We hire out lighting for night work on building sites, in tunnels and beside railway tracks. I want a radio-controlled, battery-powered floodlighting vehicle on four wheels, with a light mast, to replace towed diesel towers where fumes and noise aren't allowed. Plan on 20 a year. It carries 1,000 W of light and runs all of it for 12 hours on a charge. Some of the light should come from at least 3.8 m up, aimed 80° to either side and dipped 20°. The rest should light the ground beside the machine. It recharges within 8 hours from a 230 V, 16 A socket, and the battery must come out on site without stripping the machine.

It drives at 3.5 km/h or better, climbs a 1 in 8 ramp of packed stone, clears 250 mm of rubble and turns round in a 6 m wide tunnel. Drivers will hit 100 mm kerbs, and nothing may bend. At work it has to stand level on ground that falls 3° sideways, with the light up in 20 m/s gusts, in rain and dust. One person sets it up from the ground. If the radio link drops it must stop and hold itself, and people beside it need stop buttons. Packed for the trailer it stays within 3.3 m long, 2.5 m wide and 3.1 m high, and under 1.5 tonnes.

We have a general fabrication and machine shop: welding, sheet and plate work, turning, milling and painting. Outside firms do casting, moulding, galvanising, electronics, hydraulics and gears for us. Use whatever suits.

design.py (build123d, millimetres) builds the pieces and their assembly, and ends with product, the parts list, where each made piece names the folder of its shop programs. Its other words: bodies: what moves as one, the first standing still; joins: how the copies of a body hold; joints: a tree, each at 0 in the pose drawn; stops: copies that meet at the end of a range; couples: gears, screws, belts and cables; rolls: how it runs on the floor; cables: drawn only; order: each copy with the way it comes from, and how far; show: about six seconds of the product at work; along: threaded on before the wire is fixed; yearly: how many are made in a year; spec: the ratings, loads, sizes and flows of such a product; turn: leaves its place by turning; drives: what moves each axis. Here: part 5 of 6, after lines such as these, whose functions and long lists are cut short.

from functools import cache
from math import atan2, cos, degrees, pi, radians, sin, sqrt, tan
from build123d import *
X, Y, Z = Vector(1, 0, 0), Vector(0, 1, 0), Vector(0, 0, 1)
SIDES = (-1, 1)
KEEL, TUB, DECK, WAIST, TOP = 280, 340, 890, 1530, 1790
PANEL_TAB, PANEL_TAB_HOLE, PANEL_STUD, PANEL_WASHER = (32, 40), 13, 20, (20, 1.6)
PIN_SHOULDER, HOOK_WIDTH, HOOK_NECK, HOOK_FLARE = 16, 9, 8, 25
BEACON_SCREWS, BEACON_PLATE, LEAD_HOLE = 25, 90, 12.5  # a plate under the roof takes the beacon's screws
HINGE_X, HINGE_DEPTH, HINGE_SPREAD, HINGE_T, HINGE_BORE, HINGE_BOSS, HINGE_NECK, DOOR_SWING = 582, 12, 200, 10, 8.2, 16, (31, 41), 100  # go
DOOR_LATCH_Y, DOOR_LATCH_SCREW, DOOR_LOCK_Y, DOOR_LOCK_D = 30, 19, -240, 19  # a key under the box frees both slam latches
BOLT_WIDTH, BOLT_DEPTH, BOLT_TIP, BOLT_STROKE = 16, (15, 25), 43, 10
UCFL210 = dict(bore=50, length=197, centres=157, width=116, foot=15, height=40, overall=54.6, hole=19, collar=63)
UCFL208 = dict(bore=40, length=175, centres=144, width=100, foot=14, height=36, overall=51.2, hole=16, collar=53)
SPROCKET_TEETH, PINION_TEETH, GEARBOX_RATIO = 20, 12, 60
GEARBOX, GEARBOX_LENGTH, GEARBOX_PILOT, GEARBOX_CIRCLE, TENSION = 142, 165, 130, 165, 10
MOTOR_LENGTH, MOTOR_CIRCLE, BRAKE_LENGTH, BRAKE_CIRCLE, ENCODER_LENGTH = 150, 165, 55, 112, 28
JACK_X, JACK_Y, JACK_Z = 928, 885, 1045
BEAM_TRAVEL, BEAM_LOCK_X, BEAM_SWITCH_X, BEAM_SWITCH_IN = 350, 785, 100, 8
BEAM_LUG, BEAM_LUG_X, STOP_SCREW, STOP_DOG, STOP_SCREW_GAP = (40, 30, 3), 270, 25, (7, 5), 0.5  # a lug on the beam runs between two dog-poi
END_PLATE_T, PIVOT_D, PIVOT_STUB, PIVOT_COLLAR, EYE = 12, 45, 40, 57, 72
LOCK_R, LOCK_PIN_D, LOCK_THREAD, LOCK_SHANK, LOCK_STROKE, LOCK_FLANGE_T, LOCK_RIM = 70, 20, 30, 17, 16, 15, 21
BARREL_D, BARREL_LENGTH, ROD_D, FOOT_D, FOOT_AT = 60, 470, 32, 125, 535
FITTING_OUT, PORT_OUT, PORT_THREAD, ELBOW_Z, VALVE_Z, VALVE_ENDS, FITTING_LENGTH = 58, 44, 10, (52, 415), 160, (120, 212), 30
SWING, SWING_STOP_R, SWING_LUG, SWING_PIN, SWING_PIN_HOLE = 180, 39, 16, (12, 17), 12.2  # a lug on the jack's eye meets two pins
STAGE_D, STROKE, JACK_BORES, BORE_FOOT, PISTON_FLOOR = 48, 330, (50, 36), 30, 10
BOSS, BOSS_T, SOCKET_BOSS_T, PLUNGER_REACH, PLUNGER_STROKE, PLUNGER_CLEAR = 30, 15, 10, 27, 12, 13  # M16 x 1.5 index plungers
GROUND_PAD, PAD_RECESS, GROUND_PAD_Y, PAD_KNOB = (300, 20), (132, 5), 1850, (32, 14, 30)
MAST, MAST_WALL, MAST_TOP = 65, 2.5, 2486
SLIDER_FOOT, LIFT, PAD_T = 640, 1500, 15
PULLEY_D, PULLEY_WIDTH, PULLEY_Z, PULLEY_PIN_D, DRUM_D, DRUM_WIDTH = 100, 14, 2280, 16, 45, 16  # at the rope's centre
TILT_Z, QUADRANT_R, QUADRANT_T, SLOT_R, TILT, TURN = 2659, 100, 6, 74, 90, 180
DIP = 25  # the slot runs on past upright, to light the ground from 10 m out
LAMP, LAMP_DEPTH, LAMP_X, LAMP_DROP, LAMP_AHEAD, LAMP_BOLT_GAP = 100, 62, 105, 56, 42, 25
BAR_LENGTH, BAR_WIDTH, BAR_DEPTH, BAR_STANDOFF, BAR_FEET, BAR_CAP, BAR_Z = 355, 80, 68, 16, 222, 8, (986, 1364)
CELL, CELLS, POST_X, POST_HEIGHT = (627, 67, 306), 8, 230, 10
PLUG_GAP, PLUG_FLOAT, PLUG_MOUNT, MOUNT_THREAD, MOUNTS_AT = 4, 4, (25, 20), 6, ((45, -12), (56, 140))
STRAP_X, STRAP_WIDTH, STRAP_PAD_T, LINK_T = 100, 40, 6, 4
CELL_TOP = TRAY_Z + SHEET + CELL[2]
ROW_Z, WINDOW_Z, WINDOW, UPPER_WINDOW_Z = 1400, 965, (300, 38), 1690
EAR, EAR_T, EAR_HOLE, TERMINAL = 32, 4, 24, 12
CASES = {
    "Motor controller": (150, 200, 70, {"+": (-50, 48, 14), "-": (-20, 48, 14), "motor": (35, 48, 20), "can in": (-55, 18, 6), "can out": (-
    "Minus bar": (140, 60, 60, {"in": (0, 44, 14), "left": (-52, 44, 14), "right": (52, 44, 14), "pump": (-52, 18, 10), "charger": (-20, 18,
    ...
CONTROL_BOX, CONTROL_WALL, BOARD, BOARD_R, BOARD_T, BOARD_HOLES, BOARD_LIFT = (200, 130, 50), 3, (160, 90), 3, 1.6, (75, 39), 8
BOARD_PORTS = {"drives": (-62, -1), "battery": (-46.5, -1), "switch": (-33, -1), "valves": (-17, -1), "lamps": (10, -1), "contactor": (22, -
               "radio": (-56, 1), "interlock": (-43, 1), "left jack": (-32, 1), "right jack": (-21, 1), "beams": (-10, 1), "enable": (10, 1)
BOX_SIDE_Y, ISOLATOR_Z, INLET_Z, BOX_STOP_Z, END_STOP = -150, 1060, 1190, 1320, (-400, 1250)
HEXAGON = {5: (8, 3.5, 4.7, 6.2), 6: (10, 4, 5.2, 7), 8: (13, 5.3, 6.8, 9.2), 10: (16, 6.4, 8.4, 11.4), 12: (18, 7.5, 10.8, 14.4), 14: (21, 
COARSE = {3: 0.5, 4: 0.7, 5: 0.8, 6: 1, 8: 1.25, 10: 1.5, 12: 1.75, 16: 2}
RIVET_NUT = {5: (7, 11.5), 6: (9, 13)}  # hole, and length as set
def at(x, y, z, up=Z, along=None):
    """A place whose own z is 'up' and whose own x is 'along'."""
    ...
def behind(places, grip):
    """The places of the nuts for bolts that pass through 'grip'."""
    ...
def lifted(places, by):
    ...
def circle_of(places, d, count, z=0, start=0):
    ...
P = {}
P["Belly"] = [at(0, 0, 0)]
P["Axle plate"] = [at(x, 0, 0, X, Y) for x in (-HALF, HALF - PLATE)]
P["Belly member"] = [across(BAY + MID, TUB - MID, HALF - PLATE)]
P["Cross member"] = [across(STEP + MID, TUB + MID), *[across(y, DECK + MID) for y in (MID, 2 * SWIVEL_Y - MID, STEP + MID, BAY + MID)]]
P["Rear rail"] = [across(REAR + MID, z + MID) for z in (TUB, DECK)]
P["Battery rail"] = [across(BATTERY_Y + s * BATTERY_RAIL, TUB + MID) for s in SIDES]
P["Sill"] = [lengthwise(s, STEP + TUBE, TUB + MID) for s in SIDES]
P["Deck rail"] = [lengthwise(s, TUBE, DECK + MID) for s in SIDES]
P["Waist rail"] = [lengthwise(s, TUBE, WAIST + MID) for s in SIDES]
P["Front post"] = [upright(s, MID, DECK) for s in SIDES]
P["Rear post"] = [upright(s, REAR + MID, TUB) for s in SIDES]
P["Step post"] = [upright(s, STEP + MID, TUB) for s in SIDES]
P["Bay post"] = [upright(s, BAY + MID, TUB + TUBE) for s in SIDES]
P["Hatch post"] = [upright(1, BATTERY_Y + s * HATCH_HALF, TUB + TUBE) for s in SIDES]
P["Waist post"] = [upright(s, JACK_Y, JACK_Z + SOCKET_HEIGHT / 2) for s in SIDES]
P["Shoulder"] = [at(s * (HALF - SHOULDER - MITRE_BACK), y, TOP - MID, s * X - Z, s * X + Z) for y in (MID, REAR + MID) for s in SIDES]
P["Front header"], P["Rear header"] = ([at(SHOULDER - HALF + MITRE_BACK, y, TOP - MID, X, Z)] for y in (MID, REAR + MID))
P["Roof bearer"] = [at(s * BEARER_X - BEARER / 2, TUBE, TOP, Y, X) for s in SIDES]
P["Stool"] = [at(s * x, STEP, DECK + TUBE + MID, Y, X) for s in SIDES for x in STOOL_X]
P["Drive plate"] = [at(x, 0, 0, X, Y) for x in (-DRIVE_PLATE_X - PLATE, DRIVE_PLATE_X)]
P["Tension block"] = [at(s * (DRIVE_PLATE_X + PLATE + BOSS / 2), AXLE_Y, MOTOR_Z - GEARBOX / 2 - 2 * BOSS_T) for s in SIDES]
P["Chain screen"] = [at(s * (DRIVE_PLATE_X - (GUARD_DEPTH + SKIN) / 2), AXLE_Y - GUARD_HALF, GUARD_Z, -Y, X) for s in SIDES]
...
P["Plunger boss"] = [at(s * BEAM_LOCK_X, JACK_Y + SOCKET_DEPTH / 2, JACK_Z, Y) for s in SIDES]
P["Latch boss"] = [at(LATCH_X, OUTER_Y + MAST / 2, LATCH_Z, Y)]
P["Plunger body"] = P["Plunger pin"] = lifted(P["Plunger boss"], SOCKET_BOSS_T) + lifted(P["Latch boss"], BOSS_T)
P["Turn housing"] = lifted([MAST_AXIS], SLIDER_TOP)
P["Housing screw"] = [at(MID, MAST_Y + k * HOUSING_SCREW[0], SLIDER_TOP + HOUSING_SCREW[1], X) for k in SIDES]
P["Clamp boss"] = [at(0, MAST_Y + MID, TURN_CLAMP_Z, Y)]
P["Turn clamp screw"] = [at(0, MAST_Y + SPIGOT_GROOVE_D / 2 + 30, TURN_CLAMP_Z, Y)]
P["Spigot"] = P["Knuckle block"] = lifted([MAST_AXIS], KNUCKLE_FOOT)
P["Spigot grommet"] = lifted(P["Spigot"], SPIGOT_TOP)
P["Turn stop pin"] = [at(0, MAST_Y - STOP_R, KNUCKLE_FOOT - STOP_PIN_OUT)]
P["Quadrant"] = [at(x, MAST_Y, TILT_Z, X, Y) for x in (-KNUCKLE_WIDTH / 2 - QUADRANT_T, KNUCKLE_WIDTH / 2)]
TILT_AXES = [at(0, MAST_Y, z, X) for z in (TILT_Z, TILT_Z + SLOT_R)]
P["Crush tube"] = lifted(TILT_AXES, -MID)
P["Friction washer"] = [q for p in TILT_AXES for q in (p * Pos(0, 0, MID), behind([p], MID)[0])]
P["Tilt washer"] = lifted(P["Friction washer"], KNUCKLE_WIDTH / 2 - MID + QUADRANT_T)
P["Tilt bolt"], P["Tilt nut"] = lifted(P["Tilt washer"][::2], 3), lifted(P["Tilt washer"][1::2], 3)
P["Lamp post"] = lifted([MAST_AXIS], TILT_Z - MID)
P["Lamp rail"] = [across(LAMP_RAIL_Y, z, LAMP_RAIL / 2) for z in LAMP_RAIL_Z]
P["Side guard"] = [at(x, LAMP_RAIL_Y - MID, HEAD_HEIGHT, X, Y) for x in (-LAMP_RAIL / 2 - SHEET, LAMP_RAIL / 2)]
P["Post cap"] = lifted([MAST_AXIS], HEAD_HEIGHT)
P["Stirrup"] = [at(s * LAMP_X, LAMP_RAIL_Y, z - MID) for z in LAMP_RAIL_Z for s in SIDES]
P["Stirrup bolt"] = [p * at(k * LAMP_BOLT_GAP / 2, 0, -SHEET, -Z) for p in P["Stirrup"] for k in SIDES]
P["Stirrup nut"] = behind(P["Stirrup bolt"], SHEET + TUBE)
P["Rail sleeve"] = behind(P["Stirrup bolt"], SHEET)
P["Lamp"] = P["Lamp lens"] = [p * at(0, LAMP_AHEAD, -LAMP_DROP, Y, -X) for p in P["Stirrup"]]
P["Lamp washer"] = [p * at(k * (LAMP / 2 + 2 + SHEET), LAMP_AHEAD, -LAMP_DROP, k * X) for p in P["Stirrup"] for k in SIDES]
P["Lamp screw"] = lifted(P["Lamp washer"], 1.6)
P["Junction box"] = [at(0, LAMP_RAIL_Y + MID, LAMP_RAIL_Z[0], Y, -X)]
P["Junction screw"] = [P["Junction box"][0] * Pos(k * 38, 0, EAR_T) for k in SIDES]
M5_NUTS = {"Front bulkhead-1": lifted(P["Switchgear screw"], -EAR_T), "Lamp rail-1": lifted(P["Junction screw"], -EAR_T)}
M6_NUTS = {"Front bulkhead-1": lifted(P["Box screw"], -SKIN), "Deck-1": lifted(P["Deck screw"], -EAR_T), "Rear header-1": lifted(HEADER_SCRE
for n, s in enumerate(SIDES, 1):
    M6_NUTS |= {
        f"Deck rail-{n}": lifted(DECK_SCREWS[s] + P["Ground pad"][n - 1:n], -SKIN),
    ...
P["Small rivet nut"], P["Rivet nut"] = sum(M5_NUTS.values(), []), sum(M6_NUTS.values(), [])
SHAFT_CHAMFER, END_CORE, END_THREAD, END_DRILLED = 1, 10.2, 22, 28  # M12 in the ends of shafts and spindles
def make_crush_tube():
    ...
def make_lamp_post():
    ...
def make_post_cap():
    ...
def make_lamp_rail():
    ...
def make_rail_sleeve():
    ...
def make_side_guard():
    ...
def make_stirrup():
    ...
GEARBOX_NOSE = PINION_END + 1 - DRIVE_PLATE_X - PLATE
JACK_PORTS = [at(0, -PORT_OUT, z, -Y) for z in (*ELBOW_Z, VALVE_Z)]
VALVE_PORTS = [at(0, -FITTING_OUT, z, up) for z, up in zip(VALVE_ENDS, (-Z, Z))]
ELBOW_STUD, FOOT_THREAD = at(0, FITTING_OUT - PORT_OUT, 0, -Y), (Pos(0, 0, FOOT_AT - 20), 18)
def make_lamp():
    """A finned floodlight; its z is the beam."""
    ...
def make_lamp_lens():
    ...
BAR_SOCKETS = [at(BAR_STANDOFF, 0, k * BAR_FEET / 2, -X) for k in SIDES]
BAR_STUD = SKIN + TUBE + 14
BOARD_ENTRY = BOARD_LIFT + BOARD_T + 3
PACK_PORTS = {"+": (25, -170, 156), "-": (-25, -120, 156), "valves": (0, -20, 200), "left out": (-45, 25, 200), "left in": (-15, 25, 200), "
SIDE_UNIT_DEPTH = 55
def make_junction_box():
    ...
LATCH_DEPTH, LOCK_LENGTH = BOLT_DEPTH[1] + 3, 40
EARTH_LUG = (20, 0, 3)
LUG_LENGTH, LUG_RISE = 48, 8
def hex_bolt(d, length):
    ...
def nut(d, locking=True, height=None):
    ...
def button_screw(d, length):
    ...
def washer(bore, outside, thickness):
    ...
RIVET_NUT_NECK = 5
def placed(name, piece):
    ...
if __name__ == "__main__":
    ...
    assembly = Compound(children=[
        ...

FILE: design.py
        *placed("Crush tube", make_crush_tube()),  # Crush tube
        *placed("Friction washer", washer(16.5, 40, 1)),  # Friction washer
        *placed("Tilt washer", washer(17, 42, 3)),  # Tilt washer
        *placed("Tilt bolt", hex_bolt(16, 90)),  # Tilt bolt
        *placed("Tilt nut", nut(16)),  # Tilt nut
        *placed("Lamp post", make_lamp_post()),  # Lamp post
        *placed("Lamp rail", make_lamp_rail()),  # Lamp rail
        *placed("Rail sleeve", make_rail_sleeve()),  # Rail sleeve
        *placed("Side guard", make_side_guard()),  # Side guard
        *placed("Post cap", make_post_cap()),  # Post cap
        *placed("Stirrup", make_stirrup()),  # Stirrup
        *placed("Stirrup bolt", hex_bolt(6, 65)),  # Stirrup bolt
        *placed("Stirrup nut", nut(6)),  # Stirrup nut
        *placed("Lamp", make_lamp()),  # Lamp
        *placed("Lamp lens", make_lamp_lens()),  # Lamp lens
        *placed("Lamp washer", washer(8.4, 16, 1.6)),  # Lamp washer
        *placed("Lamp screw", hex_bolt(8, 16)),  # Lamp screw
        *placed("Junction box", make_junction_box()),  # Junction box
        *placed("Junction screw", button_screw(5, 16)),  # Junction screw
    ])

# ---------------------------------------------------------------- product

GREEN, YELLOW, ORANGE, BLUE = "#2b3620 paint", "#dfcd3c paint", "#d9592f paint", "#1f3cb0 paint"
ZINC, GALVANISED, BLACK, GREY_PLASTIC, BLACK_PLASTIC = "zinc steel", "galvanised steel", "#1b1b1d paint", "grey plastic", "black plastic"
S235, S355, S460, DC01, ALLOY_STEEL, ACETAL = "mild steel S235", "structural steel S355", "structural steel S460", "steel DC01", "alloy steel 42CrMo4", "acetal (POM)"


def made(material, finish, *names):
    return {n: {"folder": n.lower().replace(" ", "_"), "material": material, "finish": finish} for n in names}


def standard(size, *names, **more):
    return {n: {"bought": size, **more} for n in names}


def bought(name, finish, grams, material="steel", threads=()):
    return {"bought": name, "finish": finish, "material": material, "grams": grams, **({"threads": list(threads)} if threads else {})}


def xyz(v, digits=3):
    return [round(c, digits) + 0 for c in Vector(v)]


def thread(places, d, depth, male=False, pitch=None):
    pitch = pitch or COARSE[d]
    return [{"male": male, "d": d, "pitch": pitch, "from": xyz(p.position), "to": xyz((p * Pos(0, 0, -depth)).position)} for p in places]


WHEEL = "wheel 15.3 with its disc bored 70.2 and six holes of 17 on 205, with 10.0/75-15.3 traction tyre"
LARGE_BEARING, SMALL_BEARING = "flange bearing unit UCFL210", "flange bearing unit UCFL208"
# Gearboxes of this size bear 1.6 times their rating in starts and 3 times in emergency stops; the peak asks 665 N m, and the brake 960 if the tyre grips
REDUCER = "planetary gearbox size 142, 60:1, 450 N m"
MOTOR = "brushless motor 24 V 2 kW, 6.4 N m at 3000 rpm, 13 N m peak"
BRAKE = "spring-applied brake 16 N m, 24 V 30 W, with latching hand release and armature microswitch"
JACK, JACK_VALVE = "two-stage hydraulic cylinder 50/36 x 660, 100 bar, tubes E355+SR, rod 32 of 42CrMo4, guide rings, with welded eye and index flange", "pilot-operated check valve with tap, 100 bar, M14 x 1.5"
PLUNGER, WINCH, GRIP = "index plunger M16 x 1.5, pin 10 x 12, with rest position", "winch drum with load-pressure brake, 150 kg", "revolving handle DIN 98, M8"
LOCK, DOOR_LATCH, DOOR_LOCK = "heavy index plunger M30 x 2, hardened pin 20 x 16, with rest position", "slam latch with ejector and cable release", "key lock M19 x 1 for two release cables"
FLOODLIGHT, LIGHT_BAR, BEACON = "LED floodlight 24 V 80 W IP67", "LED light bar 24 V 130 W IP67", "LED beacon 12 V 8 W"
STOP_BUTTON, ENCLOSURE = "emergency stop button 22 mm, two break contacts 12 V 4 A", "enclosure 200 x 130 x 53 with clear lid, IP65"
ORIGIN, CONTROL_CENTRE = [Pos()], Pos(0, CONTROL_BOX[1] / 2, 0)

# Screws without a locking nut, set screws among them, go in with medium thread lock, which isn't listed
PIECES = {
    **made(S355, GREEN, "Belly member", "Cross member", "Rear rail", "Battery rail", "Sill", "Deck rail", "Waist rail", "Front post", "Rear post", "Step post", "Bay post", "Hatch post",
           "Waist post", "Shoulder", "Front header", "Rear header", "Stool", "Socket collar", "Castor head", "Castor leg", "Beam lug", "Beam end plate", "Jack pivot", "Pivot cap", "Swing stop pin"),
    **made(S460, GREEN, "Socket", "Beam"),
    **made(ALLOY_STEEL, GREEN, "Spindle"),
    **made(S235, GREEN, "Belly", "Axle plate", "Drive plate", "Tension block", "Roof bearer", "Swivel plate", "Swivel tower", "Tower web", "Deck", "Step bulkhead", "Front bulkhead", "Cable tray",
           "Mast pad", "Reel shelf", "Tray guide", "Lock bar", "Stop pad", "Socket plate", "Plunger boss", "Leg cap", "Leg gusset", "Battery tray", "Tray end", "Tray plug end",
           "Cell strap", "Strap pad", "Tray tab", "Tray lug", "Guide pin", "Leg sleeve", "Chain screen", "Panel tab", "Plug carrier"),
    **made(DC01, YELLOW, "Left panel", "Right panel", "End panel", "Drive cover", "Hatch", "Hatch packer", "Box wrapper", "Left box side", "Right box side", "Door", "Chain guard", "Guard lid"),
    **made(S235, YELLOW, "Door rib", "Door keeper", "Hinge lug", "Door land", "Land packer", "Side packer"),
    **made(S355, YELLOW, "Hinge arm"),
    **made(DC01, ORANGE, "Roof", "Roof side"),
    **made(S235, ORANGE, "Roof rib"),
    **made("silicone", "#d9592f plastic", "Mast collar"),
    **made(S355, ZINC, "Half shaft", "Hub boss", "Hub flange", "Pulley pin", "Crank"),
    **made(ALLOY_STEEL, ZINC, "Stub axle"),
    **made(S235, ZINC, "Beacon plate", "End washer", "Pulley spacer", "Pressure ring"),
    **made(S235, BLACK, "Stirrup"),
    **made(S355, GALVANISED, "Mast tube", "Mast slider", "Lamp post", "Lamp rail", "Spigot", "Knuckle block"),
    **made(S235, GALVANISED, "Mast clamp", "Mast foot", "Mast lug", "Winch cheek", "Brake cheek", "Pulley hood", "Latch boss", "Stop boss", "Clamp boss", "Quadrant", "Crush tube", "Rail sleeve", "Post cap", "Side guard"),
    **made(ACETAL, GREY_PLASTIC, "Mast shoe", "Mouth bush", "Pulley", "Wear pad"),
    **made("aluminium 6061-T6", "aluminium", "Turn housing"),
    **made("copper", "tin", "Cell link"),
    **made("FR4", "green plastic", "Control board"),
    **standard("ISO7040 M10", "Light bar nut", "Gearbox nut", "Pulley nut"),
    **standard("ISO7040 M14", "Leg nut"),
    **standard("ISO7040 M16", "Wheel nut", "Bearing nut", "Tilt nut"),
    **standard("ISO7040 M5", "Isolator nut"),
    **standard("ISO7040 M6", "Stirrup nut", "Winch nut", "Earth nut"),
    **standard("ISO10642 M4x8", "Pad screw"),
    **standard("ISO10642 M8x25", "Pivot cap screw"),
    **standard("ISO4017 M6x8", "Foot screw"),
    **standard("ISO4017 M8x16", "Lamp screw"),
    **standard("ISO4017 M8x25", "Tray bolt"),
    **standard("ISO4017 M10x30", "Turn clamp screw"),
    **standard("ISO4017 M10x50", "Tension screw", "Gearbox bolt"),
    **standard("ISO4017 M10x90", "Pulley bolt"),
    **standard("ISO4017 M12x20", "Cell bolt", "Mast clamp bolt"),
    **standard("ISO4017 M12x25", "End bolt"),
    **standard("ISO4017 M16x45", "Wheel bolt", "Bearing bolt"),
    **standard("ISO4017 M16x90", "Tilt bolt"),
    **standard("ISO4017 M6x65", "Stirrup bolt"),
    **standard("ISO4026 M8x8", "Bearing set screw"),
    **standard("ISO4032 M10", "Tension nut", "Beam stop nut"),
    **standard("ISO4035 M12", "Antenna nut"),
    **standard("ISO4762 M10x16", "Mast stop screw"),
    **standard("ISO4762 M12x10", "Tray stop screw"),
    **standard("ISO4762 M10x30", "Motor screw"),
    **standard("ISO4762 M14x150", "Leg bolt", finish="blackened steel"),
    **standard("ISO4762 M3x8", "Board screw"),
    **standard("ISO4762 M6x60", "Brake screw"),
    **standard("ISO7089 M8", "Lamp washer"),
    **standard("ISO7089 M10", "Pulley washer", "Gearbox washer"),
    **standard("ISO7380 M4x8", "Latch screw"),
    **standard("ISO7380 M4x10", "Encoder screw"),
    **standard("ISO7380 M4x12", "Lid screw"),
    **standard("ISO7380 M5x6", "Bush screw"),
    **standard("ISO7380 M5x10", "Socket screw", "Tray gear screw", "Housing screw"),
    **standard("ISO7380 M5x16", "Isolator screw", "Switchgear screw", "Junction screw", "Shoe screw"),
    **standard("ISO7380 M6x10", "Guard screw", "Strap screw", "Handle screw"),
    **standard("ISO7380 M6x12", "Reel screw", "Mount screw"),
    **standard("ISO7380 M6x16", "Roof screw", "Beacon screw", "Deck screw", "Track screw"),
    **standard("ISO7380 M6x16", "Panel screw", "End panel screw", "Cover screw", "Box screw", finish=YELLOW),
    **standard("ISO7380 M6x20", "Hatch screw", finish=YELLOW),
    **standard("ISO7380 M6x20", "Winch screw"),
    **standard("STUD M6x16", "Earth stud"),
    **standard("STUD M6x20", "Panel stud", finish=YELLOW),
    **standard("GLAND M16", "Cable gland"),
    **{name: bought(f"blind rivet nut M{d}, knurled, with thin rim", ZINC, grams, threads=thread([Pos(0, 0, -RIVET_NUT_NECK)], d, RIVET_NUT[d][1] - RIVET_NUT_NECK)) | {"set": True}
       for name, d, grams in (("Small rivet nut", 5, 2), ("Rivet nut", 6, 4))},
    "Crank pin": bought("spring pin ISO 8752 5 x 22", "stainless steel", 2, "stainless spring steel 301"),
    "Turn stop pin": bought("spring pin ISO 8752 8 x 20", "stainless steel", 5, "stainless spring steel 301"),
    "Ring pin": bought("spring pin ISO 8752 4 x 12", "stainless steel", 1, "stainless spring steel 301"),
    "Rope keeper": bought("spring pin ISO 8752 6 x 75", "stainless steel", 11, "stainless spring steel 301"),
    "Beam stop screw": bought("set screw ISO 4028 M10 x 25 with dog point", ZINC, 11, threads=thread(ORIGIN, 10, STOP_SCREW - STOP_DOG[1], True)),
    "Swing washer": bought("friction washer 45.2 x 57 x 2", "#4a4038 plastic", 3, "phenolic laminate"),
    "Swing spring": bought("disc spring DIN 2093 C 56", "stainless steel", 21, "stainless spring steel 301"),
    "Friction washer": bought("friction washer 16.5 x 40 x 1", "#4a4038 plastic", 2, "phenolic laminate"),
    "Tilt washer": bought("large washer 17 x 42 x 3", ZINC, 27),
    "Panel nut": bought("nut M6 with captive conical washer 20", ZINC, 6, threads=thread([Pos(0, 0, PANEL_WASHER[1] + HEXAGON[6][2])], 6, HEXAGON[6][2])),
    **{name: bought(f"shoulder screw ISO 7379 8 x {length}, M6, class 12.9, zinc flake", ZINC, 14, threads=thread([Pos(0, 0, -length)], 6, SHOULDER_THREAD, True))
       for name, length in (("Hinge screw", HINGE_SHOULDER), ("Roof pin", PIN_SHOULDER))},
    "Roof shim": bought("stack of shim washers 6.4 x 18, 4 thick, made up to suit", ZINC, 7),
    "Hinge washer": bought("friction washer 8.2 x 16 x 2", "#4a4038 plastic", 1, "phenolic laminate"),
    "Hinge spring": bought("six disc springs DIN 2093 A 16, in series", "stainless steel", 6, "stainless spring steel 301"),
    "Handle": bought("bow handle 120, M6", BLACK, 50, "aluminium", thread(behind(HANDLE_FEET, 0), 6, 12)),
    "Tyre": bought(WHEEL, "black rubber", 22000, "rubber NR"),
    "Rim": bought(WHEEL, YELLOW, 14000),
    "Large bearing housing": bought(LARGE_BEARING, BLUE, 1400, "cast iron"),
    "Large bearing insert": bought(LARGE_BEARING, "steel", 800, threads=thread(set_screws(ORIGIN, UCFL210), 8, 8)),
    "Small bearing housing": bought(SMALL_BEARING, BLUE, 1000, "cast iron"),
    "Small bearing insert": bought(SMALL_BEARING, "steel", 600, threads=thread(set_screws(ORIGIN, UCFL208), 8, 8)),
    "Sprocket": bought("sprocket 16B-1, 20 teeth, on a hub 90 long, bore 45 with keyway", "blackened steel", 4200),
    "Pinion": bought("sprocket 16B-1, 12 teeth, bore 40 with keyway", "blackened steel", 1500),
    "Shaft key": bought("parallel key DIN 6885 A 14 x 9 x 80", "steel", 76),
    "Chain": bought("roller chain 16B-1, 38 links", "blackened steel", 2600),
    "Gearbox housing": bought(REDUCER, "dark grey paint", 9500, threads=thread(circle_of(ORIGIN, MOTOR_CIRCLE, 4, GEARBOX_LENGTH, 45), 10, 20)),
    "Gearbox output": bought(REDUCER, "steel", 5500, threads=thread([at(0, 0, GEARBOX_NOSE, -Z)], 12, END_DRILLED)),
    "Gearbox input": bought(REDUCER, "steel", 650),
    "Motor stator": bought(MOTOR, BLACK, 8000, "aluminium", thread(circle_of(ORIGIN, BRAKE_CIRCLE, 3, MOTOR_LENGTH, 60), 6, 14)),
    "Motor rotor": bought(MOTOR, "steel", 3400),
    "Brake body": bought(BRAKE, ZINC, 3200, threads=thread(circle_of(ORIGIN, 70, 2, BRAKE_LENGTH, 90), 4, 10)),
    "Brake disc": bought(BRAKE, "#4a4038 plastic", 200, "aluminium"),
    "Encoder": bought("hollow-shaft encoder 1024 lines, 5 V", BLACK_PLASTIC, 150, "aluminium"),
    "Jack barrel": bought(JACK, BLACK, 5500, threads=thread(JACK_PORTS, 14, PORT_THREAD, pitch=1.5)),
    "Jack stage": bought(JACK, "chrome", 2900),
    "Jack rod": bought(JACK, "chrome", 3100, threads=thread(FOOT_THREAD[:1], ROD_D, FOOT_THREAD[1], True, 2)),
    "Jack foot": bought("foot plate 125, M32 x 2", BLACK, 1400, threads=thread(FOOT_THREAD[:1], ROD_D, FOOT_THREAD[1], False, 2) + thread(lifted([FOOT_SCREW], -4), 6, 4)),
    "Jack valve": bought(JACK_VALVE, ZINC, 800, threads=thread(JACK_PORTS[2:], 14, PORT_THREAD - 1, True, 1.5) + thread(VALVE_PORTS + SUPPLY_PORTS, 14, PORT_THREAD, False, 1.5)),
    "Jack tap lever": bought(JACK_VALVE, BLACK_PLASTIC, 15, "PA6"),
    "Ground pad": bought("outrigger pad 300 x 20 of cast nylon, with a recess of 132 x 5 and a hole of 6.6", BLACK_PLASTIC, 1550, "PA6"),
    "Pad knob": bought("star knob with screw M6 x 30 and locking patch", BLACK_PLASTIC, 30, threads=thread(ORIGIN, 6, PAD_KNOB[2], True)),
    "Jack elbow": bought("hydraulic elbow M14 x 1.5", "brass", 100, "brass", thread([ELBOW_STUD], 14, PORT_THREAD - 1, True, 1.5)),
    **{name: bought("hydraulic union M14 x 1.5", "brass", 70, "brass", thread(ORIGIN, 14, PORT_THREAD - 1, True, 1.5)) for name in ("Jack union", "Supply union")},
    "Lock body": bought(LOCK, ZINC, 150, threads=thread(ORIGIN, LOCK_THREAD, LOCK_SHANK, True, 2)),
    "Lock pin": bought(LOCK, BLACK_PLASTIC, 190),
    "Plunger body": bought(PLUNGER, ZINC, 45, threads=thread(ORIGIN, 16, BOSS_T, True, 1.5)),
    "Plunger pin": bought(PLUNGER, BLACK_PLASTIC, 45),
    "Winch brake": bought(WINCH, ZINC, 700),
    "Winch drum": bought(WINCH, ZINC, 900),
    "Grip spindle": bought(GRIP, ZINC, 70, threads=thread(ORIGIN, 8, 10, True)),
    "Crank grip": bought(GRIP, "dark grey plastic", 45, "PA6"),
    "Rope ferrule": bought("swaged stop with bearing plate for 3 mm wire rope", "stainless steel", 8, "stainless steel"),
    "Lamp": bought(FLOODLIGHT, BLACK, 750, "aluminium", thread([at(s * (LAMP / 2 + 2), 0, 0, s * X) for s in SIDES], 8, 12)),
    "Lamp lens": bought(FLOODLIGHT, "clear", 30, "PC"),
    "Light bar": bought(LIGHT_BAR, "#3a3a36 paint", 1900, "aluminium", thread(BAR_SOCKETS, 10, 14)),
    "Light bar lens": bought(LIGHT_BAR, "#55565a plastic", 90, "PC"),
    "Light bar foot": bought("mounting foot with hollow stud M10", BLACK, 70, "aluminium", thread(ORIGIN, 10, BAR_STUD, True) + thread([Pos(0, 0, BAR_STANDOFF) * Rot(180, 0, 0)], 10, 12, True)),
    "Beacon base": bought(BEACON, BLACK_PLASTIC, 350, "ASA", thread([at(s * BEACON_SCREWS, 0, 0, -Z) for s in SIDES], 6, 12)),
    "Beacon lens": bought(BEACON, "#b3241b plastic", 170, "PC"),
    "Beacon lamp": bought(BEACON, "#ff5030 plastic", 80, "aluminium"),
    "Antenna": bought("whip antenna 433 MHz, M12 base", "#6f7072 paint", 160, threads=thread(ORIGIN, 12, 14, True)),
    "Motor controller": bought("brushless motor controller 24 V 200 A, CAN, with brake output and safe-torque-off input, IP65", "aluminium", 1900, "aluminium"),
    "Minus bar": bought("covered busbar 500 A, seven studs", BLACK_PLASTIC, 650, "PA6"),
    "Fuse block": bought("covered fuse block 500 A: 250, 125, 50 and 10 A, and 80 A on a bar of its own", "#a02020 plastic", 900, "PA6"),
    "Contactor": bought("sealed contactor 500 A with precharge and mirror contact, coil 12 V 0.4 A", BLACK_PLASTIC, 600, "PA6"),
    "Lamp relay": bought("lamp relay 24 V 60 A with fuses of 25, 15 and 15 A, coil 12 V 0.2 A", BLACK_PLASTIC, 350, "PA6"),
    "Converter": bought("DC converter 24 V to 12 V 5 A", "aluminium", 300, "aluminium"),
    "Radio receiver": bought("safety radio receiver 433 MHz, CAN, 12 V 2 W, with two stop relays and a reset relay, for an outside antenna", "#d88a1c plastic", 350, "PA6"),
    "Safety relay": bought("safety relay unit 12 V, PL d: three two-channel inputs with cross-fault detection, enable, feedback loop, monitored reset, "
                           "five outputs of two force-guided contacts 6 A, IP65", "#d8b020 plastic", 1100, "PA6"),
    "Tilt sensor": bought("two-axis tilt sensor, CAN, 12 V", BLACK_PLASTIC, 90, "PA6"),
    "Charger": bought("sealed charger 230 V to 29 V 100 A, with drive interlock contact", "aluminium", 6500, "aluminium"),
    "Mains breaker": bought("residual-current and overcurrent breaker 230 V 16 A 30 mA, in an IP65 box with earth bar", "light grey plastic", 450, "PC"),
    "Earth lug": bought("ring terminal 2.5 mm2, M6, with serrated face", "tin", 2, "copper"),
    "Power pack": bought("hydraulic power pack 24 V 800 W, 100 bar, 4 l, with start relay and three solenoid valves, coils 12 V", "dark grey paint", 13500),
    "Isolator": bought("lockable battery isolator 24 V 500 A", "red plastic", 350, "PA6"),
    "Charge inlet": bought("charging inlet 230 V 16 A with cap, IP67", "blue plastic", 180, "PA6"),
    "Stop button": bought(STOP_BUTTON, "red plastic", 35, "PA6", thread(ORIGIN, 22, 14, True, 1)),
    "Stop contact block": bought(STOP_BUTTON + ", back nut", BLACK_PLASTIC, 40, "PA6", thread([Rot(180, 0, 0)], 22, 14, pitch=1)),
    "Mast switch": bought("inductive proximity switch M12, 8 mm, 12 V, IP67", "nickel", 40, "brass", thread(ORIGIN, 12, MAST_WALL, True, 1)),
    "Beam switch": bought("proximity switch M12 for steel, 3 mm, dry contact 2 A", "nickel", 45, "brass", thread(ORIGIN, 12, BEAM_SWITCH_IN, True, 1)),
    "Jack switch": bought("proximity switch M12 for steel, 3 mm, dry contact 2 A, with angled plug, IP67", "nickel", 40, "brass", thread(ORIGIN, 12, END_PLATE_T, True, 1)),
    "Cable reel": bought("enclosed spring cable reel with guide roller, 2 m of travel at 40 N, 2 x 4 mm2, slip rings 30 A, IP66", "dark grey paint", 4900),
    "Junction box": bought("potted junction box, one inlet and six outlets, 30 A", BLACK_PLASTIC, 110, "PA6"),
    "Control box": bought(ENCLOSURE, "light grey plastic", 350, "PC", thread(lifted([CONTROL_CENTRE * p for p in BOARD_SCREWS], BOARD_LIFT), 3, 7) + thread(lifted([CONTROL_CENTRE * p for p in LID_SCREWS], CONTROL_BOX[2]), 4, 12)),
    "Control box lid": bought(ENCLOSURE + ", the lid", "clear", 90, "PC"),
    "Edge trim": bought("edge trim for 3 mm sheet, 660 long", "black rubber", 25, "rubber EPDM"),
    "Grommet": bought("grommet 18 x 25 x 3", "black rubber", 3, "rubber EPDM"),
    "Hose grommet": bought("grommet 18 x 25 x 6.5", "black rubber", 4, "rubber EPDM"),
    "Switch grommet": bought("grommet 8 x 12 x 6.5", "black rubber", 1, "rubber EPDM"),
    "Spigot grommet": bought("push-in grommet for 10 mm cable in a 13 mm tube", "black rubber", 1, "rubber EPDM"),
    "Door latch": bought(DOOR_LATCH, ZINC, 110, "zinc"),
    "Latch bolt": bought(DOOR_LATCH, ZINC, 40),
    "Door lock": bought(DOOR_LOCK, "chrome", 70, "zinc", thread(ORIGIN, DOOR_LOCK_D, LOCK_LENGTH, True, 1)),
    "Door lock nut": bought(DOOR_LOCK + ", back nut", ZINC, 7, threads=thread([Pos(0, 0, 4)], DOOR_LOCK_D, 4, pitch=1)),
    "Door seal": bought("self-adhesive EPDM foam strip 8 x 7", "black rubber", 18, "foam"),
    "Hatch seal": bought("self-adhesive EPDM foam strip 8 x 3", "black rubber", 6, "foam"),
    "Roller track": bought("roller track 40 x 32 x 990, 14 steel rollers on ball bearings, 160 kg each", ZINC, 3200),
    "Cell packing": bought("self-adhesive EPDM foam pad 500 x 200 x 9", "black rubber", 130, "foam"),
    "Link boot": bought("push-on insulating boot for a cell link", "orange plastic", 25, "silicone"),
    "Lug boot": bought("push-on insulating boot for a cell post and lug", "orange plastic", 16, "silicone"),
    "Cell": bought("lithium iron phosphate battery cell 3.2 V 700 Ah", "#d8b020 plastic", 21000, "PP", thread([Pos(s * POST_X, 0, CELL[2] + POST_HEIGHT) for s in SIDES], 12, 20)),
    "Cable lug": bought("cable lug 70 mm2, M12", "tin", 45, "copper"),
    "Main fuse": bought("class T fuse 300 A, breaking 20 kA, in its holder", BLACK_PLASTIC, 350, "PA6"),
    "Battery manager": bought("battery management and protection unit for 8 cells, 250 A and 500 A for 10 s, with shunt and thermistors", "#30507a plastic", 900, "PA6"),
    "Battery plug": bought("blind-mate plug, two floating poles 500 A with signal pins", "red plastic", 500, "PC"),
    "Plug mount": bought("rubber mount 25 x 20, M6 stud and M6 thread", "black rubber", 28, "rubber NR", thread(ORIGIN, 6, MOUNT_THREAD, True) + thread([Pos(0, 0, PLUG_MOUNT[1])], 6, MOUNT_THREAD + 1)),
    "Tray washer": bought("hardened heavy washer DIN 6340 8.4 x 23 x 4", ZINC, 11),
    "Battery socket": bought("blind-mate socket, two shrouded poles 500 A with signal pins", "red plastic", 500, "PC"),
}

def copies(name, *numbers):
    return [f"{name}-{n}" for n in numbers or range(1, len(P[name]) + 1)]


def every(*names):
    return [c for name in names for c in copies(name)]


def share(n, of, *names):
    """The copies that belong to the n-th of so many like units."""
    return [c for name in names for size in [len(P[name]) // of] for c in copies(name)[(n - 1) * size:n * size]]


def on_side(s, name):
    return [c for c, place in zip(copies(name), P[name]) if s * place.position.X > 0]


def inserts(size, *numbers):
    """Bearing inserts with their set screws."""
    before = 0 if size == "Large" else len(P["Large bearing insert"])
    return copies(size + " bearing insert", *numbers) + copies("Bearing set screw", *[2 * (before + n) - k for n in numbers for k in (1, 0)])


def shaft_end(n):
    return [f"End washer-{n}", f"End bolt-{n}"]


def wheel(n):
    return share(n, 4, "Hub boss", "Hub flange", "Rim", "Tyre", "Wheel bolt", "Wheel nut")


HANDS = ((1, -1, "left"), (2, 1, "right"))
FLOODLIGHTS = ("Stirrup", "Stirrup bolt", "Stirrup nut", "Lamp", "Lamp lens", "Lamp washer", "Lamp screw", "Junction box", "Junction screw")

# The rivet nuts that are set in each copy
STAKED = {}
for name, table in (("Small rivet nut", M5_NUTS), ("Rivet nut", M6_NUTS)):
    nuts = iter(copies(name))
    for host, places in table.items():
        STAKED.setdefault(host, []).extend(next(nuts) for _ in places)

BODIES = {
    "frame": ["Belly-1"],
    "crank": every("Winch drum", "Crank", "Crank pin", "Grip spindle"),
    "grip": every("Crank grip"),
    "pulley": every("Pulley"),
    "mast latch": ["Plunger pin-3"],
    "slider": every("Mast slider", "Mast shoe", "Shoe screw", "Rope ferrule", "Cable gland", "Turn housing", "Housing screw", "Clamp boss", "Turn clamp screw"),
    "knuckle": every("Spigot", "Spigot grommet", "Knuckle block", "Turn stop pin", "Quadrant"),
    "head": every("Lamp post", "Crush tube", "Lamp rail", "Rail sleeve", "Side guard", "Post cap", "Friction washer", "Tilt washer", "Tilt bolt", "Tilt nut", *FLOODLIGHTS) + STAKED["Lamp rail-1"],
}
for n, s, side in HANDS:
    BODIES |= {
        f"{side} wheel": share(n, 2, "Half shaft", "Shaft key", "Sprocket") + inserts("Large", 2 * n - 1, 2 * n) + shaft_end(2 * n - 1) + wheel(n),
        f"{side} pinion": share(n, 2, "Pinion", "Gearbox output") + shaft_end(2 * n),
        f"{side} rotor": share(n, 2, "Motor rotor", "Gearbox input", "Brake disc"),
        f"{side} castor": share(n, 2, "Castor head", "Castor leg", "Leg cap", "Leg gusset", "Spindle", "Small bearing housing", "Leg bolt", "Leg sleeve", "Leg nut") + inserts("Large", 2 * n + 3, 2 * n + 4) + shaft_end(n + 4),
        f"{side} castor wheel": share(n, 2, "Stub axle") + inserts("Small", 2 * n - 1, 2 * n) + wheel(n + 2),
        f"{side} beam": share(n, 2, "Beam", "Beam end plate", "Beam lug", "Swing stop pin", "Jack pivot", "Swing washer", "Pressure ring", "Ring pin", "Swing spring", "Pivot cap", "Pivot cap screw",
                              "Wear pad", "Pad screw", "Hose grommet", "Lock body", "Jack switch", "Switch grommet"),
        f"{side} beam latch": [f"Plunger pin-{n}"],
        # The tap is shut by hand only to change a hose; it is drawn open and fixed
        f"{side} jack": share(n, 2, "Jack barrel", "Jack valve", "Jack tap lever", "Jack elbow", "Jack union", "Supply union"),
        f"{side} jack latch": [f"Lock pin-{n}"],
        f"{side} jack stage": share(n, 2, "Jack stage"),
        f"{side} jack foot": share(n, 2, "Jack rod", "Jack foot", "Foot screw"),
        f"{side} door": share(n, 2, "Door", "Door rib", "Door keeper", "Hinge arm"),
        f"{side} door latch": [f"Latch bolt-{n}"],
    }

# Each piece, with those that it is welded to; the pins and sleeves by a ring of weld at their ends
WELDS = {
    "Belly-1": ["Cross member-1", "Rear rail-1"] + every("Axle plate"),
    "Belly member-1": every("Axle plate", "Sill", "Drive plate"),
    "Swivel plate-1": copies("Cross member", 2, 3) + every("Deck rail", "Swivel tower", "Tower web"),
    "Deck-1": ["Cross member-3", "Step bulkhead-1"] + every("Deck rail"),
    "Step bulkhead-1": copies("Cross member", 1, 4) + every("Step post"),
    "Front bulkhead-1": ["Cross member-2", "Front header-1"] + copies("Shoulder", 1, 2) + every("Front post"),
    "Cable tray-1": copies("Cross member", 2, 3, 4, 5),
    "Front header-1": copies("Shoulder", 1, 2) + every("Roof bearer"),
    "Rear header-1": copies("Shoulder", 3, 4) + every("Roof bearer") + ["Mast pad-2"],
    "Mast pad-1": ["Rear rail-2"],
    "Reel shelf-1": ["Rear rail-1", "Belly member-1"],
    "Lock bar-1": every("Battery rail"),
    "Stop pad-1": ["Sill-2"],
    "Socket plate-1": every("Battery rail"),
    "Box wrapper-1": every("Left box side", "Right box side", "Land packer", "Side packer"),
    "Door land-1": every("Land packer", "Side packer"),
    "Roof-1": every("Roof side", "Roof rib"),
    "Battery tray-1": every("Tray end", "Tray plug end", "Strap pad", "Tray lug"),
    "Tray end-1": every("Tray tab"),
    "Tray plug end-1": every("Guide pin"),
    "Mast tube-1": ["Winch cheek-1", "Brake cheek-1", "Latch boss-1", "Stop boss-1", "Mast foot-1", "Mast lug-1"],
    "Mast slider-1": ["Clamp boss-1"],
    "Pulley hood-1": ["Mast tube-1", "Winch cheek-1", "Brake cheek-1"],
    "Knuckle block-1": every("Spigot", "Quadrant"),
    "Lamp post-1": every("Crush tube", "Lamp rail", "Post cap"),
    **{rail: share(n, 3, "Rail sleeve") for n, rail in enumerate(every("Lamp rail"), 1)},
}
for n, s, side in HANDS:
    WELDS |= {
        f"Axle plate-{n}": share(n, 2, "Sill", "Rear post", "Bay post"),
        f"Sill-{n}": every("Battery rail") + share(n, 2, "Step post", "Bay post") + every("Hatch post") * (s > 0),
        f"Deck rail-{n}": copies("Cross member", 3, 4, 5) + share(n, 2, "Front post", "Rear post", "Step post", "Bay post") + [f"Stool-{2 * n}"] + every("Hatch post") * (s > 0),
        f"Step post-{n}": ["Cross member-1"],
        f"Swivel tower-{n}": copies("Cross member", 2, 3) + share(n, 2, "Tower web"),
        f"Front post-{n}": ["Cross member-2", f"Shoulder-{n}"],
        f"Rear post-{n}": every("Rear rail") + [f"Shoulder-{n + 2}"],
        f"Waist rail-{n}": share(n, 2, "Front post", "Rear post", "Waist post"),
        f"Drive plate-{n}": ["Cross member-5", f"Tension block-{n}", f"Chain screen-{n}"] + every("Rear rail"),
        f"Chain guard-{n}": [f"Guard lid-{n}"],
        f"Hatch-{n}": [f"Hatch packer-{n}"],
        f"Stool-{2 * n - 1}": ["Cross member-4"],
        f"Socket-{n}": share(n, 2, "Stool", "Waist post", "Socket collar", "Plunger boss"),
        f"Socket collar-{2 * n}": [f"Stool-{2 * n}", f"Waist post-{n}"],
        f"Beam-{n}": [f"Beam lug-{n}"],
        f"Battery rail-{n}": share(n, 2, "Tray guide"),
        f"{side.title()} box side-1": share(n, 2, "Hinge lug"),
        f"Door-{n}": share(n, 2, "Door rib", "Hinge arm"),
        f"Door keeper-{n}": [f"Door rib-{3 * n}"],
        f"Hub boss-{n}": [f"Half shaft-{n}", f"Hub flange-{n}"],
        f"Hub boss-{n + 2}": [f"Stub axle-{n}", f"Hub flange-{n + 2}"],
        f"Castor head-{n}": share(n, 2, "Castor leg", "Leg gusset", "Spindle") + copies("Leg cap", 3 * n - 2, 3 * n - 1),
        f"Castor leg-{n}": [f"Leg gusset-{n}", f"Leg cap-{3 * n}"] + share(n, 2, "Leg sleeve"),
        f"Beam end plate-{n}": share(n, 2, "Beam", "Jack pivot", "Swing stop pin"),
        f"Side guard-{n}": every("Lamp rail"),
    }
tabs = iter(copies("Panel tab"))
for member, places in PANEL_TABS.items():
    WELDS[member] = WELDS.get(member, []) + [next(tabs) for _ in places]
PRESSED = {"Winch drum-1": ["Crank pin-1"], "Knuckle block-1": ["Turn stop pin-1"], "Spigot-1": ["Spigot grommet-1"], "Front bulkhead-1": ["Earth stud-1"], "Right box side-1": ["Earth stud-2"]}
PRESSED |= {cheek: every("Rope keeper") for cheek in every("Winch cheek", "Brake cheek")}
for n, s, side in HANDS:
    PRESSED |= {f"{side.title()} panel-1": on_side(s, "Panel stud"), f"Jack pivot-{n}": [f"Ring pin-{n}"]}
PRESSED |= {boot: [link] for boot, link in zip(every("Link boot", "Lug boot"), every("Cell link") + copies("Cell", 1, CELLS))}
GLUED = {"Door land-1": every("Door seal"), "Tray plug end-1": ["Cell packing-1"], "Tray end-1": ["Cell packing-2"], "Battery tray-1": copies("Cell packing", 3, 4)}
GLUED |= {"Roof-1": every("Mast collar"), **{hatch: [seal] for hatch, seal in zip(every("Hatch"), every("Hatch seal"))}}
CLAMPED = {"Mast tube-1": every("Mast clamp")}
JOINS = [[a, b, kind] for kind, table in (("weld", WELDS), ("press", PRESSED), ("stake", STAKED), ("glue", GLUED), ("clamp", CLAMPED)) for a, others in table.items() for b in others]


def joint(kind, name, on, moves, place, axis=Z, **more):
    """The axis is given in the place's own frame."""
    return {"name": name, "type": kind, "on": on, "moves": moves, "at": xyz(place.position), "axis": way(place, axis), **more}


def way(place, direction=Z):
    return xyz((place * Pos(direction)).position - place.position, 7)


def stops(name, *ends):
    return [{"joint": name, "at": value, "between": list(pair)} for value, *pair in ends]


ROPE_PER_DEGREE = pi * DRUM_D / 360
CRANK_TURN = round(LIFT / ROPE_PER_DEGREE, 1)
UNLATCHED = {"mast latch": PLUNGER_STROKE}


def latch(name, on, n, pin="Plunger pin", case="Plunger body", stroke=PLUNGER_STROKE, axis=Z):
    # The hand pulls a plunger and parks it with a quarter turn, and the key pulls a door's bolt; each unit's own spring drives it home
    JOINTS.append(joint("slide", name, on, name, P[pin][n - 1], axis, range=[0, stroke], holds_by="hand"))
    STOPS.extend(stops(name, *[(value, f"{pin}-{n}", f"{case}-{n}") for value in (0, stroke)]))


JOINTS = [
    joint("hinge", "crank", "frame", "crank", P["Crank"][0], -X, range=[0, CRANK_TURN], after=UNLATCHED, holds_by=["Winch brake-1", "Winch drum-1"]),
    joint("hinge", "grip", "crank", "grip", P["Crank grip"][0]),
    joint("hinge", "pulley", "frame", "pulley", P["Pulley"][0]),
    joint("slide", "lift", "frame", "slider", P["Mast slider"][0], range=[0, LIFT], after=UNLATCHED),
    # The clamp screw and the tilt nuts are slackened to set the head, and have no joints of their own
    joint("hinge", "turn", "slider", "knuckle", P["Spigot"][0], range=[-TURN / 2, TURN / 2], holds_by=["Turn clamp screw-1", "Spigot-1"]),
    joint("hinge", "tilt", "knuckle", "head", TILT_AXES[0], range=[-DIP, TILT], holds_by=["Friction washer-3", "Quadrant-2"]),
]
STOPS = [
    *stops("lift", (0, "Mast shoe-1", "Mast foot-1"), (LIFT, "Mast shoe-1", "Mast stop screw-1")),
    *stops("turn", *[(s * TURN / 2, "Turn stop pin-1", "Turn housing-1") for s in SIDES]),
    *stops("tilt", *[(value, "Tilt bolt-2", "Quadrant-1") for value in (-DIP, TILT)]),
]
# The lift of one turn grows from layer to layer on the drum; this is its mean
COUPLES = [{"follows": "lift", "drive": "crank", "ratio": LIFT / CRANK_TURN, "cable": True, "drum": "Winch drum-1"}]
DRIVES = []
latch("mast latch", "frame", 3)
for n, s, side in HANDS:
    JOINTS += [
        joint("hinge", f"{side} wheel", "frame", f"{side} wheel", HUBS[n - 1], -s * Z),
        joint("hinge", f"{side} pinion", "frame", f"{side} pinion", GEARBOXES[n - 1], -s * Z),
        joint("hinge", f"{side} rotor", "frame", f"{side} rotor", P["Motor rotor"][n - 1], -s * Z),
        # Each castor turns all round. Their sweeps overlap at the centre line, so the controller opens every change of direction with a short turn,
        # which throws both the same way
        joint("hinge", f"{side} swivel", "frame", f"{side} castor", P["Spindle"][n - 1]),
        joint("hinge", f"{side} castor wheel", f"{side} castor", f"{side} castor wheel", HUBS[n + 1], -s * Z),
        joint("slide", f"{side} beam", "frame", f"{side} beam", P["Beam"][n - 1], range=[0, BEAM_TRAVEL], after={f"{side} beam latch": PLUNGER_STROKE}, holds_by=[f"Plunger pin-{n}", f"Beam-{n}"]),
        joint("hinge", f"{side} swing", f"{side} beam", f"{side} jack", P["Jack pivot"][n - 1], -s * Z, range=[0, SWING], after={f"{side} jack latch": LOCK_STROKE}, holds_by=[f"Lock pin-{n}", f"Jack barrel-{n}"]),
        joint("slide", f"{side} jack stage", f"{side} jack", f"{side} jack stage", JACKS[n - 1], range=[0, STROKE]),
        joint("slide", f"{side} jack foot", f"{side} jack stage", f"{side} jack foot", JACKS[n - 1], range=[0, STROKE]),
        joint("hinge", f"{side} door", "frame", f"{side} door", DOOR_FRAMES[n - 1] * Pos(HINGE_X, 0, -HINGE_DEPTH), Y, range=[0, DOOR_SWING], after={f"{side} door latch": BOLT_STROKE},
              holds_by=[f"Hinge washer-{2 * n + 4}", f"Hinge arm-{2 * n}"]),
    ]
    latch(f"{side} beam latch", "frame", n)
    latch(f"{side} jack latch", f"{side} beam", n, "Lock pin", "Lock body", LOCK_STROKE)
    latch(f"{side} door latch", "frame", n, "Latch bolt", "Door latch", BOLT_STROKE, -X)
    STOPS += [
        *stops(f"{side} beam", (0, f"Beam lug-{n}", f"Beam stop screw-{2 * n - 1}"), (BEAM_TRAVEL, f"Beam lug-{n}", f"Beam stop screw-{2 * n}")),
        *stops(f"{side} swing", (0, f"Jack barrel-{n}", f"Swing stop pin-{2 * n}"), (SWING, f"Jack barrel-{n}", f"Swing stop pin-{2 * n - 1}")),
        *stops(f"{side} jack stage", *[(value, f"Jack stage-{n}", f"Jack barrel-{n}") for value in (0, STROKE)]),
        *stops(f"{side} jack foot", *[(value, f"Jack rod-{n}", f"Jack stage-{n}") for value in (0, STROKE)]),
        *stops(f"{side} door", (0, f"Door-{n}", f"Door latch-{n}"), (DOOR_SWING, f"Hinge arm-{2 * n}", "Door land-1")),
    ]
    COUPLES += [
        {"follows": f"{side} pinion", "drive": f"{side} wheel", "between": [f"Pinion-{n}", f"Sprocket-{n}"], "belt": f"Chain-{n}"},
        {"follows": f"{side} rotor", "drive": f"{side} pinion", "ratio": GEARBOX_RATIO, "between": [f"Gearbox input-{n}", f"Gearbox output-{n}"], "unit": True},
    ]
    # Each wheel is geared down 100:1. The jacks work at 80 bar and are relieved at 100; each has a valve of its own, so that the machine can be levelled across.
    # A jack is one cylinder whose stages run out in turn, its brake is its check valve, and its speed halves when both run
    DRIVES += [
        {"joint": f"{side} wheel", "by": [f"Motor stator-{n}", f"Motor rotor-{n}"], "rated": 570, "peak": 1100, "speed": 180, "brake": True},
        {"joint": f"{side} jack stage", "by": [f"Jack barrel-{n}", f"Jack stage-{n}"], "rated": 15700, "peak": 19600, "speed": 30, "brake": True},
        {"joint": f"{side} jack foot", "by": [f"Jack stage-{n}", f"Jack rod-{n}"], "rated": 8100, "peak": 10100, "speed": 55, "brake": True},
    ]

# ---------------------------------------------------------------- cables

BEND = 4  # a cable's bend radius, in diameters
RED, DARK, GREY, MOTOR_ORANGE, MAINS_BLUE, EARTH_GREEN = "red rubber", "black rubber", "grey rubber", "#d8701c plastic", "blue rubber", "#7fb020 plastic"

def cable(d, finish, *corners, body="frame", bend=BEND):
    """Straight runs from corner to corner, bent round at each. A body's name among the corners holds from there on."""
    bodies, points = [], []
    for corner in corners:
        if isinstance(corner, str):
            body = corner
        else:
            bodies.append(body)
            points.append(Vector(corner))
    ways = [(b - a).normalized() for a, b in zip(points, points[1:])]
    through = []
    for body, p, a, b in zip(bodies, points, ways[:1] + ways, ways + ways[-1:]):
        back = bend * d * tan(radians(a.get_angle(b)) / 2)
        through += [[body, xyz(p - a * back), xyz(a)], [body, xyz(p + b * back), xyz(b)]] if back > 0.1 else [[body, xyz(p), xyz(a)]]
    return {"d": d, "finish": finish, "through": through}


def spot(name, x, y, z, n=1):
    """A point of a copy, given in its own frame."""
    return (P[name][n - 1] * Pos(x, y, z)).position


def terminal(name, port, n=1):
    if name == "Control board":
        x, edge = BOARD_PORTS[port]
        return spot(name, x, edge * (BOARD[1] / 2 - 1), BOARD_ENTRY - BOARD_LIFT)
    x, z, _ = CASES[name][3][port]
    return spot(name, x, -TERMINAL, z, n)


def level(p, z):
    return Vector(p.X, p.Y, z)


def loop(d, finish, a, b, z, y=None):
    """From one terminal to the next, at the height z, and out to y if it must pass others."""
    return cable(d, finish, a, level(a, z), *([((a.X + b.X) / 2, y, z)] if y else []), level(b, z), b)


# The cables that pass the bulkhead's window, from left to right in the tray, with their diameters
TRAY = {"pump -": 10, "pump +": 10, "valves": 7, "left jack": 5, "battery +": 14, "battery can": 6, "battery -": 14, "left motor": 20, "left brake": 6, "left release": 4, "left encoder": 6,
        "stop": 5, "left bars": 6, "head": 10, "switch": 5, "beams": 5, "right jack": 5, "right bars": 6, "right encoder": 6, "right release": 4, "right brake": 6, "right motor": 20,
        "mains": 10, "interlock": 5, "charger -": 10, "charger +": 10}
LANE_GAP, LANE_Z = 3, WINDOW_Z - 6
LANE_X = {name: sum(list(TRAY.values())[:k]) + d / 2 + k * LANE_GAP - (sum(TRAY.values()) + LANE_GAP * (len(TRAY) - 1)) / 2 for k, (name, d) in enumerate(TRAY.items())}


def lane(name, y, z=LANE_Z):
    return Vector(LANE_X[name], y, z)


def by_tray(name, finish, start, *corners):
    """From a terminal in the end box, or from the last of a list of points, down to the window, and along its lane."""
    z, y = DROPS[name]
    first = start if isinstance(start, list) else [start]
    return cable(TRAY[name], finish, *first, level(first[-1], z), lane(name, y, z), lane(name, y), *corners)


def over_lid(port):
    """From a terminal on the control board's upper edge to the front of its box."""
    start = terminal("Control board", port)
    return [start, start + 45 * Z, start + 45 * Z - 55 * Y]


# For each: the height at which it crosses the end box, and the y at which it drops to the window
DROPS = {"pump -": (1255, -40), "pump +": (1285, -140), "valves": (1300, -40), "battery can": (1060, -40), "battery -": (1150, -60), "left motor": (1300, -180),
         "left jack": (1200, -120), "right jack": (1210, -160), "stop": (1230, -150), "left release": (1144, -30), "right release": (1138, -25),
         "beams": (1120, -90), "interlock": (1090, -70), "left brake": (1165, -60), "left encoder": (1195, -80), "left bars": (1270, -60), "head": (1255, -60), "switch": (1150, -40), "right bars": (1030, -40),
         "right encoder": (1210, -60), "right brake": (1180, -40), "right motor": (1180, -100), "mains": (1165, -60), "charger -": (1270, -80), "charger +": (1345, -120)}
# Leads between the switchgear: diameter, finish, both ends, and where they cross the end box
LINKS_IN_BOX = [
    (14, RED, ("Fuse block", "traction"), ("Contactor", "in"), 1255, None),
    (14, RED, ("Contactor", "left"), ("Motor controller", "+", 1), 1330, -160),
    (14, RED, ("Contactor", "right"), ("Motor controller", "+", 2), 1330, -130),
    (10, RED, ("Contactor", "pump"), ("Fuse block", "switched"), 1300, None),
    (14, DARK, ("Minus bar", "left"), ("Motor controller", "-", 1), 1315, -40),
    (14, DARK, ("Minus bar", "right"), ("Motor controller", "-", 2), 1315, -100),
    (8, RED, ("Fuse block", "lamps"), ("Lamp relay", "+"), 1345, None),
    (8, DARK, ("Minus bar", "lamps"), ("Lamp relay", "-"), 1330, -40),
    (5, RED, ("Fuse block", "converter"), ("Converter", "+"), 1360, -160),
    (5, DARK, ("Minus bar", "converter"), ("Converter", "-"), 1360, None),
    (5, GREY, ("Converter", "out"), ("Control board", "supply"), 1360, None),
    (5, GREY, ("Control board", "contactor"), ("Contactor", "coil"), 1345, -130),
    (5, GREY, ("Control board", "lamps"), ("Lamp relay", "coil"), 1315, -40),
    (6, GREY, ("Control board", "drives"), ("Motor controller", "can in", 1), 1285, -100),
    (6, GREY, ("Motor controller", "can out", 1), ("Motor controller", "can in", 2), 1225, -130),
    (5, GREY, ("Motor controller", "enable", 1), ("Safety relay", "left enable"), 1270, None),
    (5, GREY, ("Motor controller", "enable", 2), ("Safety relay", "right enable"), 1240, -70),
    (6, GREY, ("Motor controller", "brake", 1), ("Safety relay", "left feed"), 1240, None),
    (6, GREY, ("Motor controller", "brake", 2), ("Safety relay", "right feed"), 1195, None),
    (5, GREY, ("Control board", "safety"), ("Safety relay", "supply"), 1210, -30),
    (4, GREY, ("Contactor", "mirror"), ("Safety relay", "mirror"), 1220, -130),
]

# Leads of several cores, hoses and the wire rope are each drawn as one cable. The ties in the tray, the plugs at the removable panels,
# the bead of sealant between end box and bulkhead and the thin sensing leads to the other cells are left out
# Rails, and what each feeds:
#   25.6 V, 300 A   eight cells, 300 A fuse and battery manager (opens above 250 A after a minute), blind-mate connector, isolator, fuse block and minus bar; 70 mm2.
#                   The draw is 230 A at the rated torque with all lamps on, and 419 A for the 10 s of the peak, which the fuses bear. Power cables are of 125 C grade.
#     250 A fuse    70 mm2: contactor, then a controller for each wheel: motor (95 A, 190 A peak, 3 x 16 mm2, "left motor", "right motor"), 5 V encoder ("left encoder", "right encoder"),
#                   24 V brake through an output of the safety relay (1.3 A, "left brake", "right brake")
#       80 A fuse   25 mm2, behind the contactor: the power pack's motor, through its start relay (45 A, "pump +", "pump -")
#     125 A fuse    25 mm2: charger (100 A, "charger +", "charger -"), fed from the 230 V inlet through the 16 A, 30 mA breaker by a three-core lead ("mains");
#                   the breaker's earth bar has a wire to the chassis and one to the end box
#     50 A fuse     10 mm2: lamp relay; six floodlights (19 A in 2 x 4 mm2, fused at 25 A, 1.5 V lost, "head", by the reel) and four light bars (10 A a side, "left bars", "right bars")
#     10 A fuse     2.5 mm2: converter
#   12 V, 5 A       converter to the control board, which feeds the safety relay (0.2 A), and whose low-side switches drive the contactor's coil (0.4 A), the lamp relay (0.2 A),
#                   the beacon (0.7 A), and in the pack ("valves") the start relay (0.5 A), the left and the right jack's valve and the reversing valve (0.7 A each).
#                   Its inputs: the stop rail, the drive enable and the mast-down switch ("switch").
#     Stop inputs   the end panel's stop button ("stop"), the end box's two in series, and the receiver, whose relays open on the handset's stop or a lost link, each have a lead
#                   to the safety relay, with two pulsed channels: a bridge or a short between cores trips it.
#     Feedback      the safety relay arms only on the handset's reset, and only if the contactor's mirror contact and both brakes' microswitches ("left release", "right release")
#                   are shut: a welded contactor, or a brake left released by hand, keeps the machine from starting.
#     Stop rail     an output of the safety relay; it feeds the contactor's coil, the pack's coils and the drive enable.
#     Drive enable  from the stop rail through the charger's contact (open on mains, "interlock"), each jack's stowed switch ("left jack", "right jack") and both beam switches ("beams")
#                   to the safety relay. Without it, or on a stop, four outputs take both controllers' torque off and cut both brakes, which fall in.
#   CAN, with 12 V  control board, both controllers, tilt sensor, radio receiver, battery manager ("battery can")
CABLES = [loop(d, finish, terminal(*a), terminal(*b), *rest) for d, finish, a, b, *rest in LINKS_IN_BOX]

# Battery
for n, finish, unit, pole in ((1, RED, "Main fuse", "+"), (2, DARK, "Battery manager", "-")):
    lug, end = spot("Cable lug", -LUG_LENGTH, 0, LUG_RISE, n), terminal(unit, "cell")
    CABLES += [cable(14, finish, lug, level(end, lug.Z), end), loop(14, finish, terminal(unit, "plug"), terminal("Battery socket", pole), PLUG_Z + 75)]
CABLES.append(loop(5, GREY, terminal("Battery manager", "can"), terminal("Battery socket", "can"), PLUG_Z + 110))
for port, n, z in (("near", 6, CELL_TOP + 85), ("far", 5, CELL_TOP + 60)):
    CABLES.append(loop(5, GREY, terminal("Battery manager", port), spot("Cell link", 0, 0, LINK_T, n), z))


def to_battery(name, port, y):
    end, over = terminal("Battery plug", port), DECK + 140 + y / 10
    return lane(name, JACK_Y + 80), lane(name, JACK_Y + 200 + y, over), level(end, over), end


ISOLATOR_IN, ISOLATOR_OUT = (spot("Isolator", x, 0, -SIDE_UNIT_DEPTH) for x in (-14, 14))
INLET, FUSE_IN = spot("Charge inlet", 0, 0, -SIDE_UNIT_DEPTH), terminal("Fuse block", "in")
CABLES += [
    cable(14, RED, ISOLATOR_IN, ISOLATOR_IN - 100 * X, level(ISOLATOR_IN - 220 * X, LANE_Z), lane("battery +", ISOLATOR_IN.Y), *to_battery("battery +", "+", 0)),
    cable(14, RED, ISOLATOR_OUT, (FUSE_IN.X, ISOLATOR_OUT.Y, ISOLATOR_Z), FUSE_IN - 110 * Z, FUSE_IN),
    by_tray("battery -", DARK, terminal("Minus bar", "in"), *to_battery("battery -", "-", 160)),
    by_tray("battery can", GREY, terminal("Control board", "battery"), *to_battery("battery can", "can", 80)),
]


# Charger and power pack
def to_charger(name, port, y):
    end, over = terminal("Charger", port), LANE_Z + 55
    return lane(name, y - 110), lane(name, y, over), (end.X, y, over), end - 55 * Y, end


def to_pack(name, port, y):
    end, over = spot("Power pack", *PACK_PORTS[port]), DECK + 260
    return lane(name, y), lane(name, y + 100, over), level(end, over), end


BREAKER_IN, CHASSIS_EARTH, CHASSIS_LUG = terminal("Mains breaker", "in"), terminal("Mains breaker", "chassis"), spot("Earth lug", *EARTH_LUG)
CABLES += [
    cable(10, MAINS_BLUE, INLET, (BREAKER_IN.X, INLET.Y, INLET_Z), level(BREAKER_IN, INLET_Z), BREAKER_IN),
    cable(4, EARTH_GREEN, CHASSIS_EARTH, level(CHASSIS_EARTH, CHASSIS_LUG.Z), CHASSIS_LUG),
    loop(4, EARTH_GREEN, terminal("Mains breaker", "box"), spot("Earth lug", *EARTH_LUG, 2), 1150),
    by_tray("mains", MAINS_BLUE, terminal("Mains breaker", "out"), *to_charger("mains", "mains", 230)),
    by_tray("charger -", DARK, terminal("Minus bar", "charger"), *to_charger("charger -", "-", 190)),
    by_tray("charger +", RED, terminal("Fuse block", "charger"), *to_charger("charger +", "+", 150)),
    by_tray("pump -", DARK, terminal("Minus bar", "pump"), *to_pack("pump -", "-", 220)),
    by_tray("pump +", RED, terminal("Fuse block", "pump"), *to_pack("pump +", "+", 100)),
    by_tray("valves", GREY, terminal("Control board", "valves"), *to_pack("valves", "valves", 400)),
    by_tray("interlock", GREY, over_lid("interlock"), *to_charger("interlock", "interlock", 260)),
]
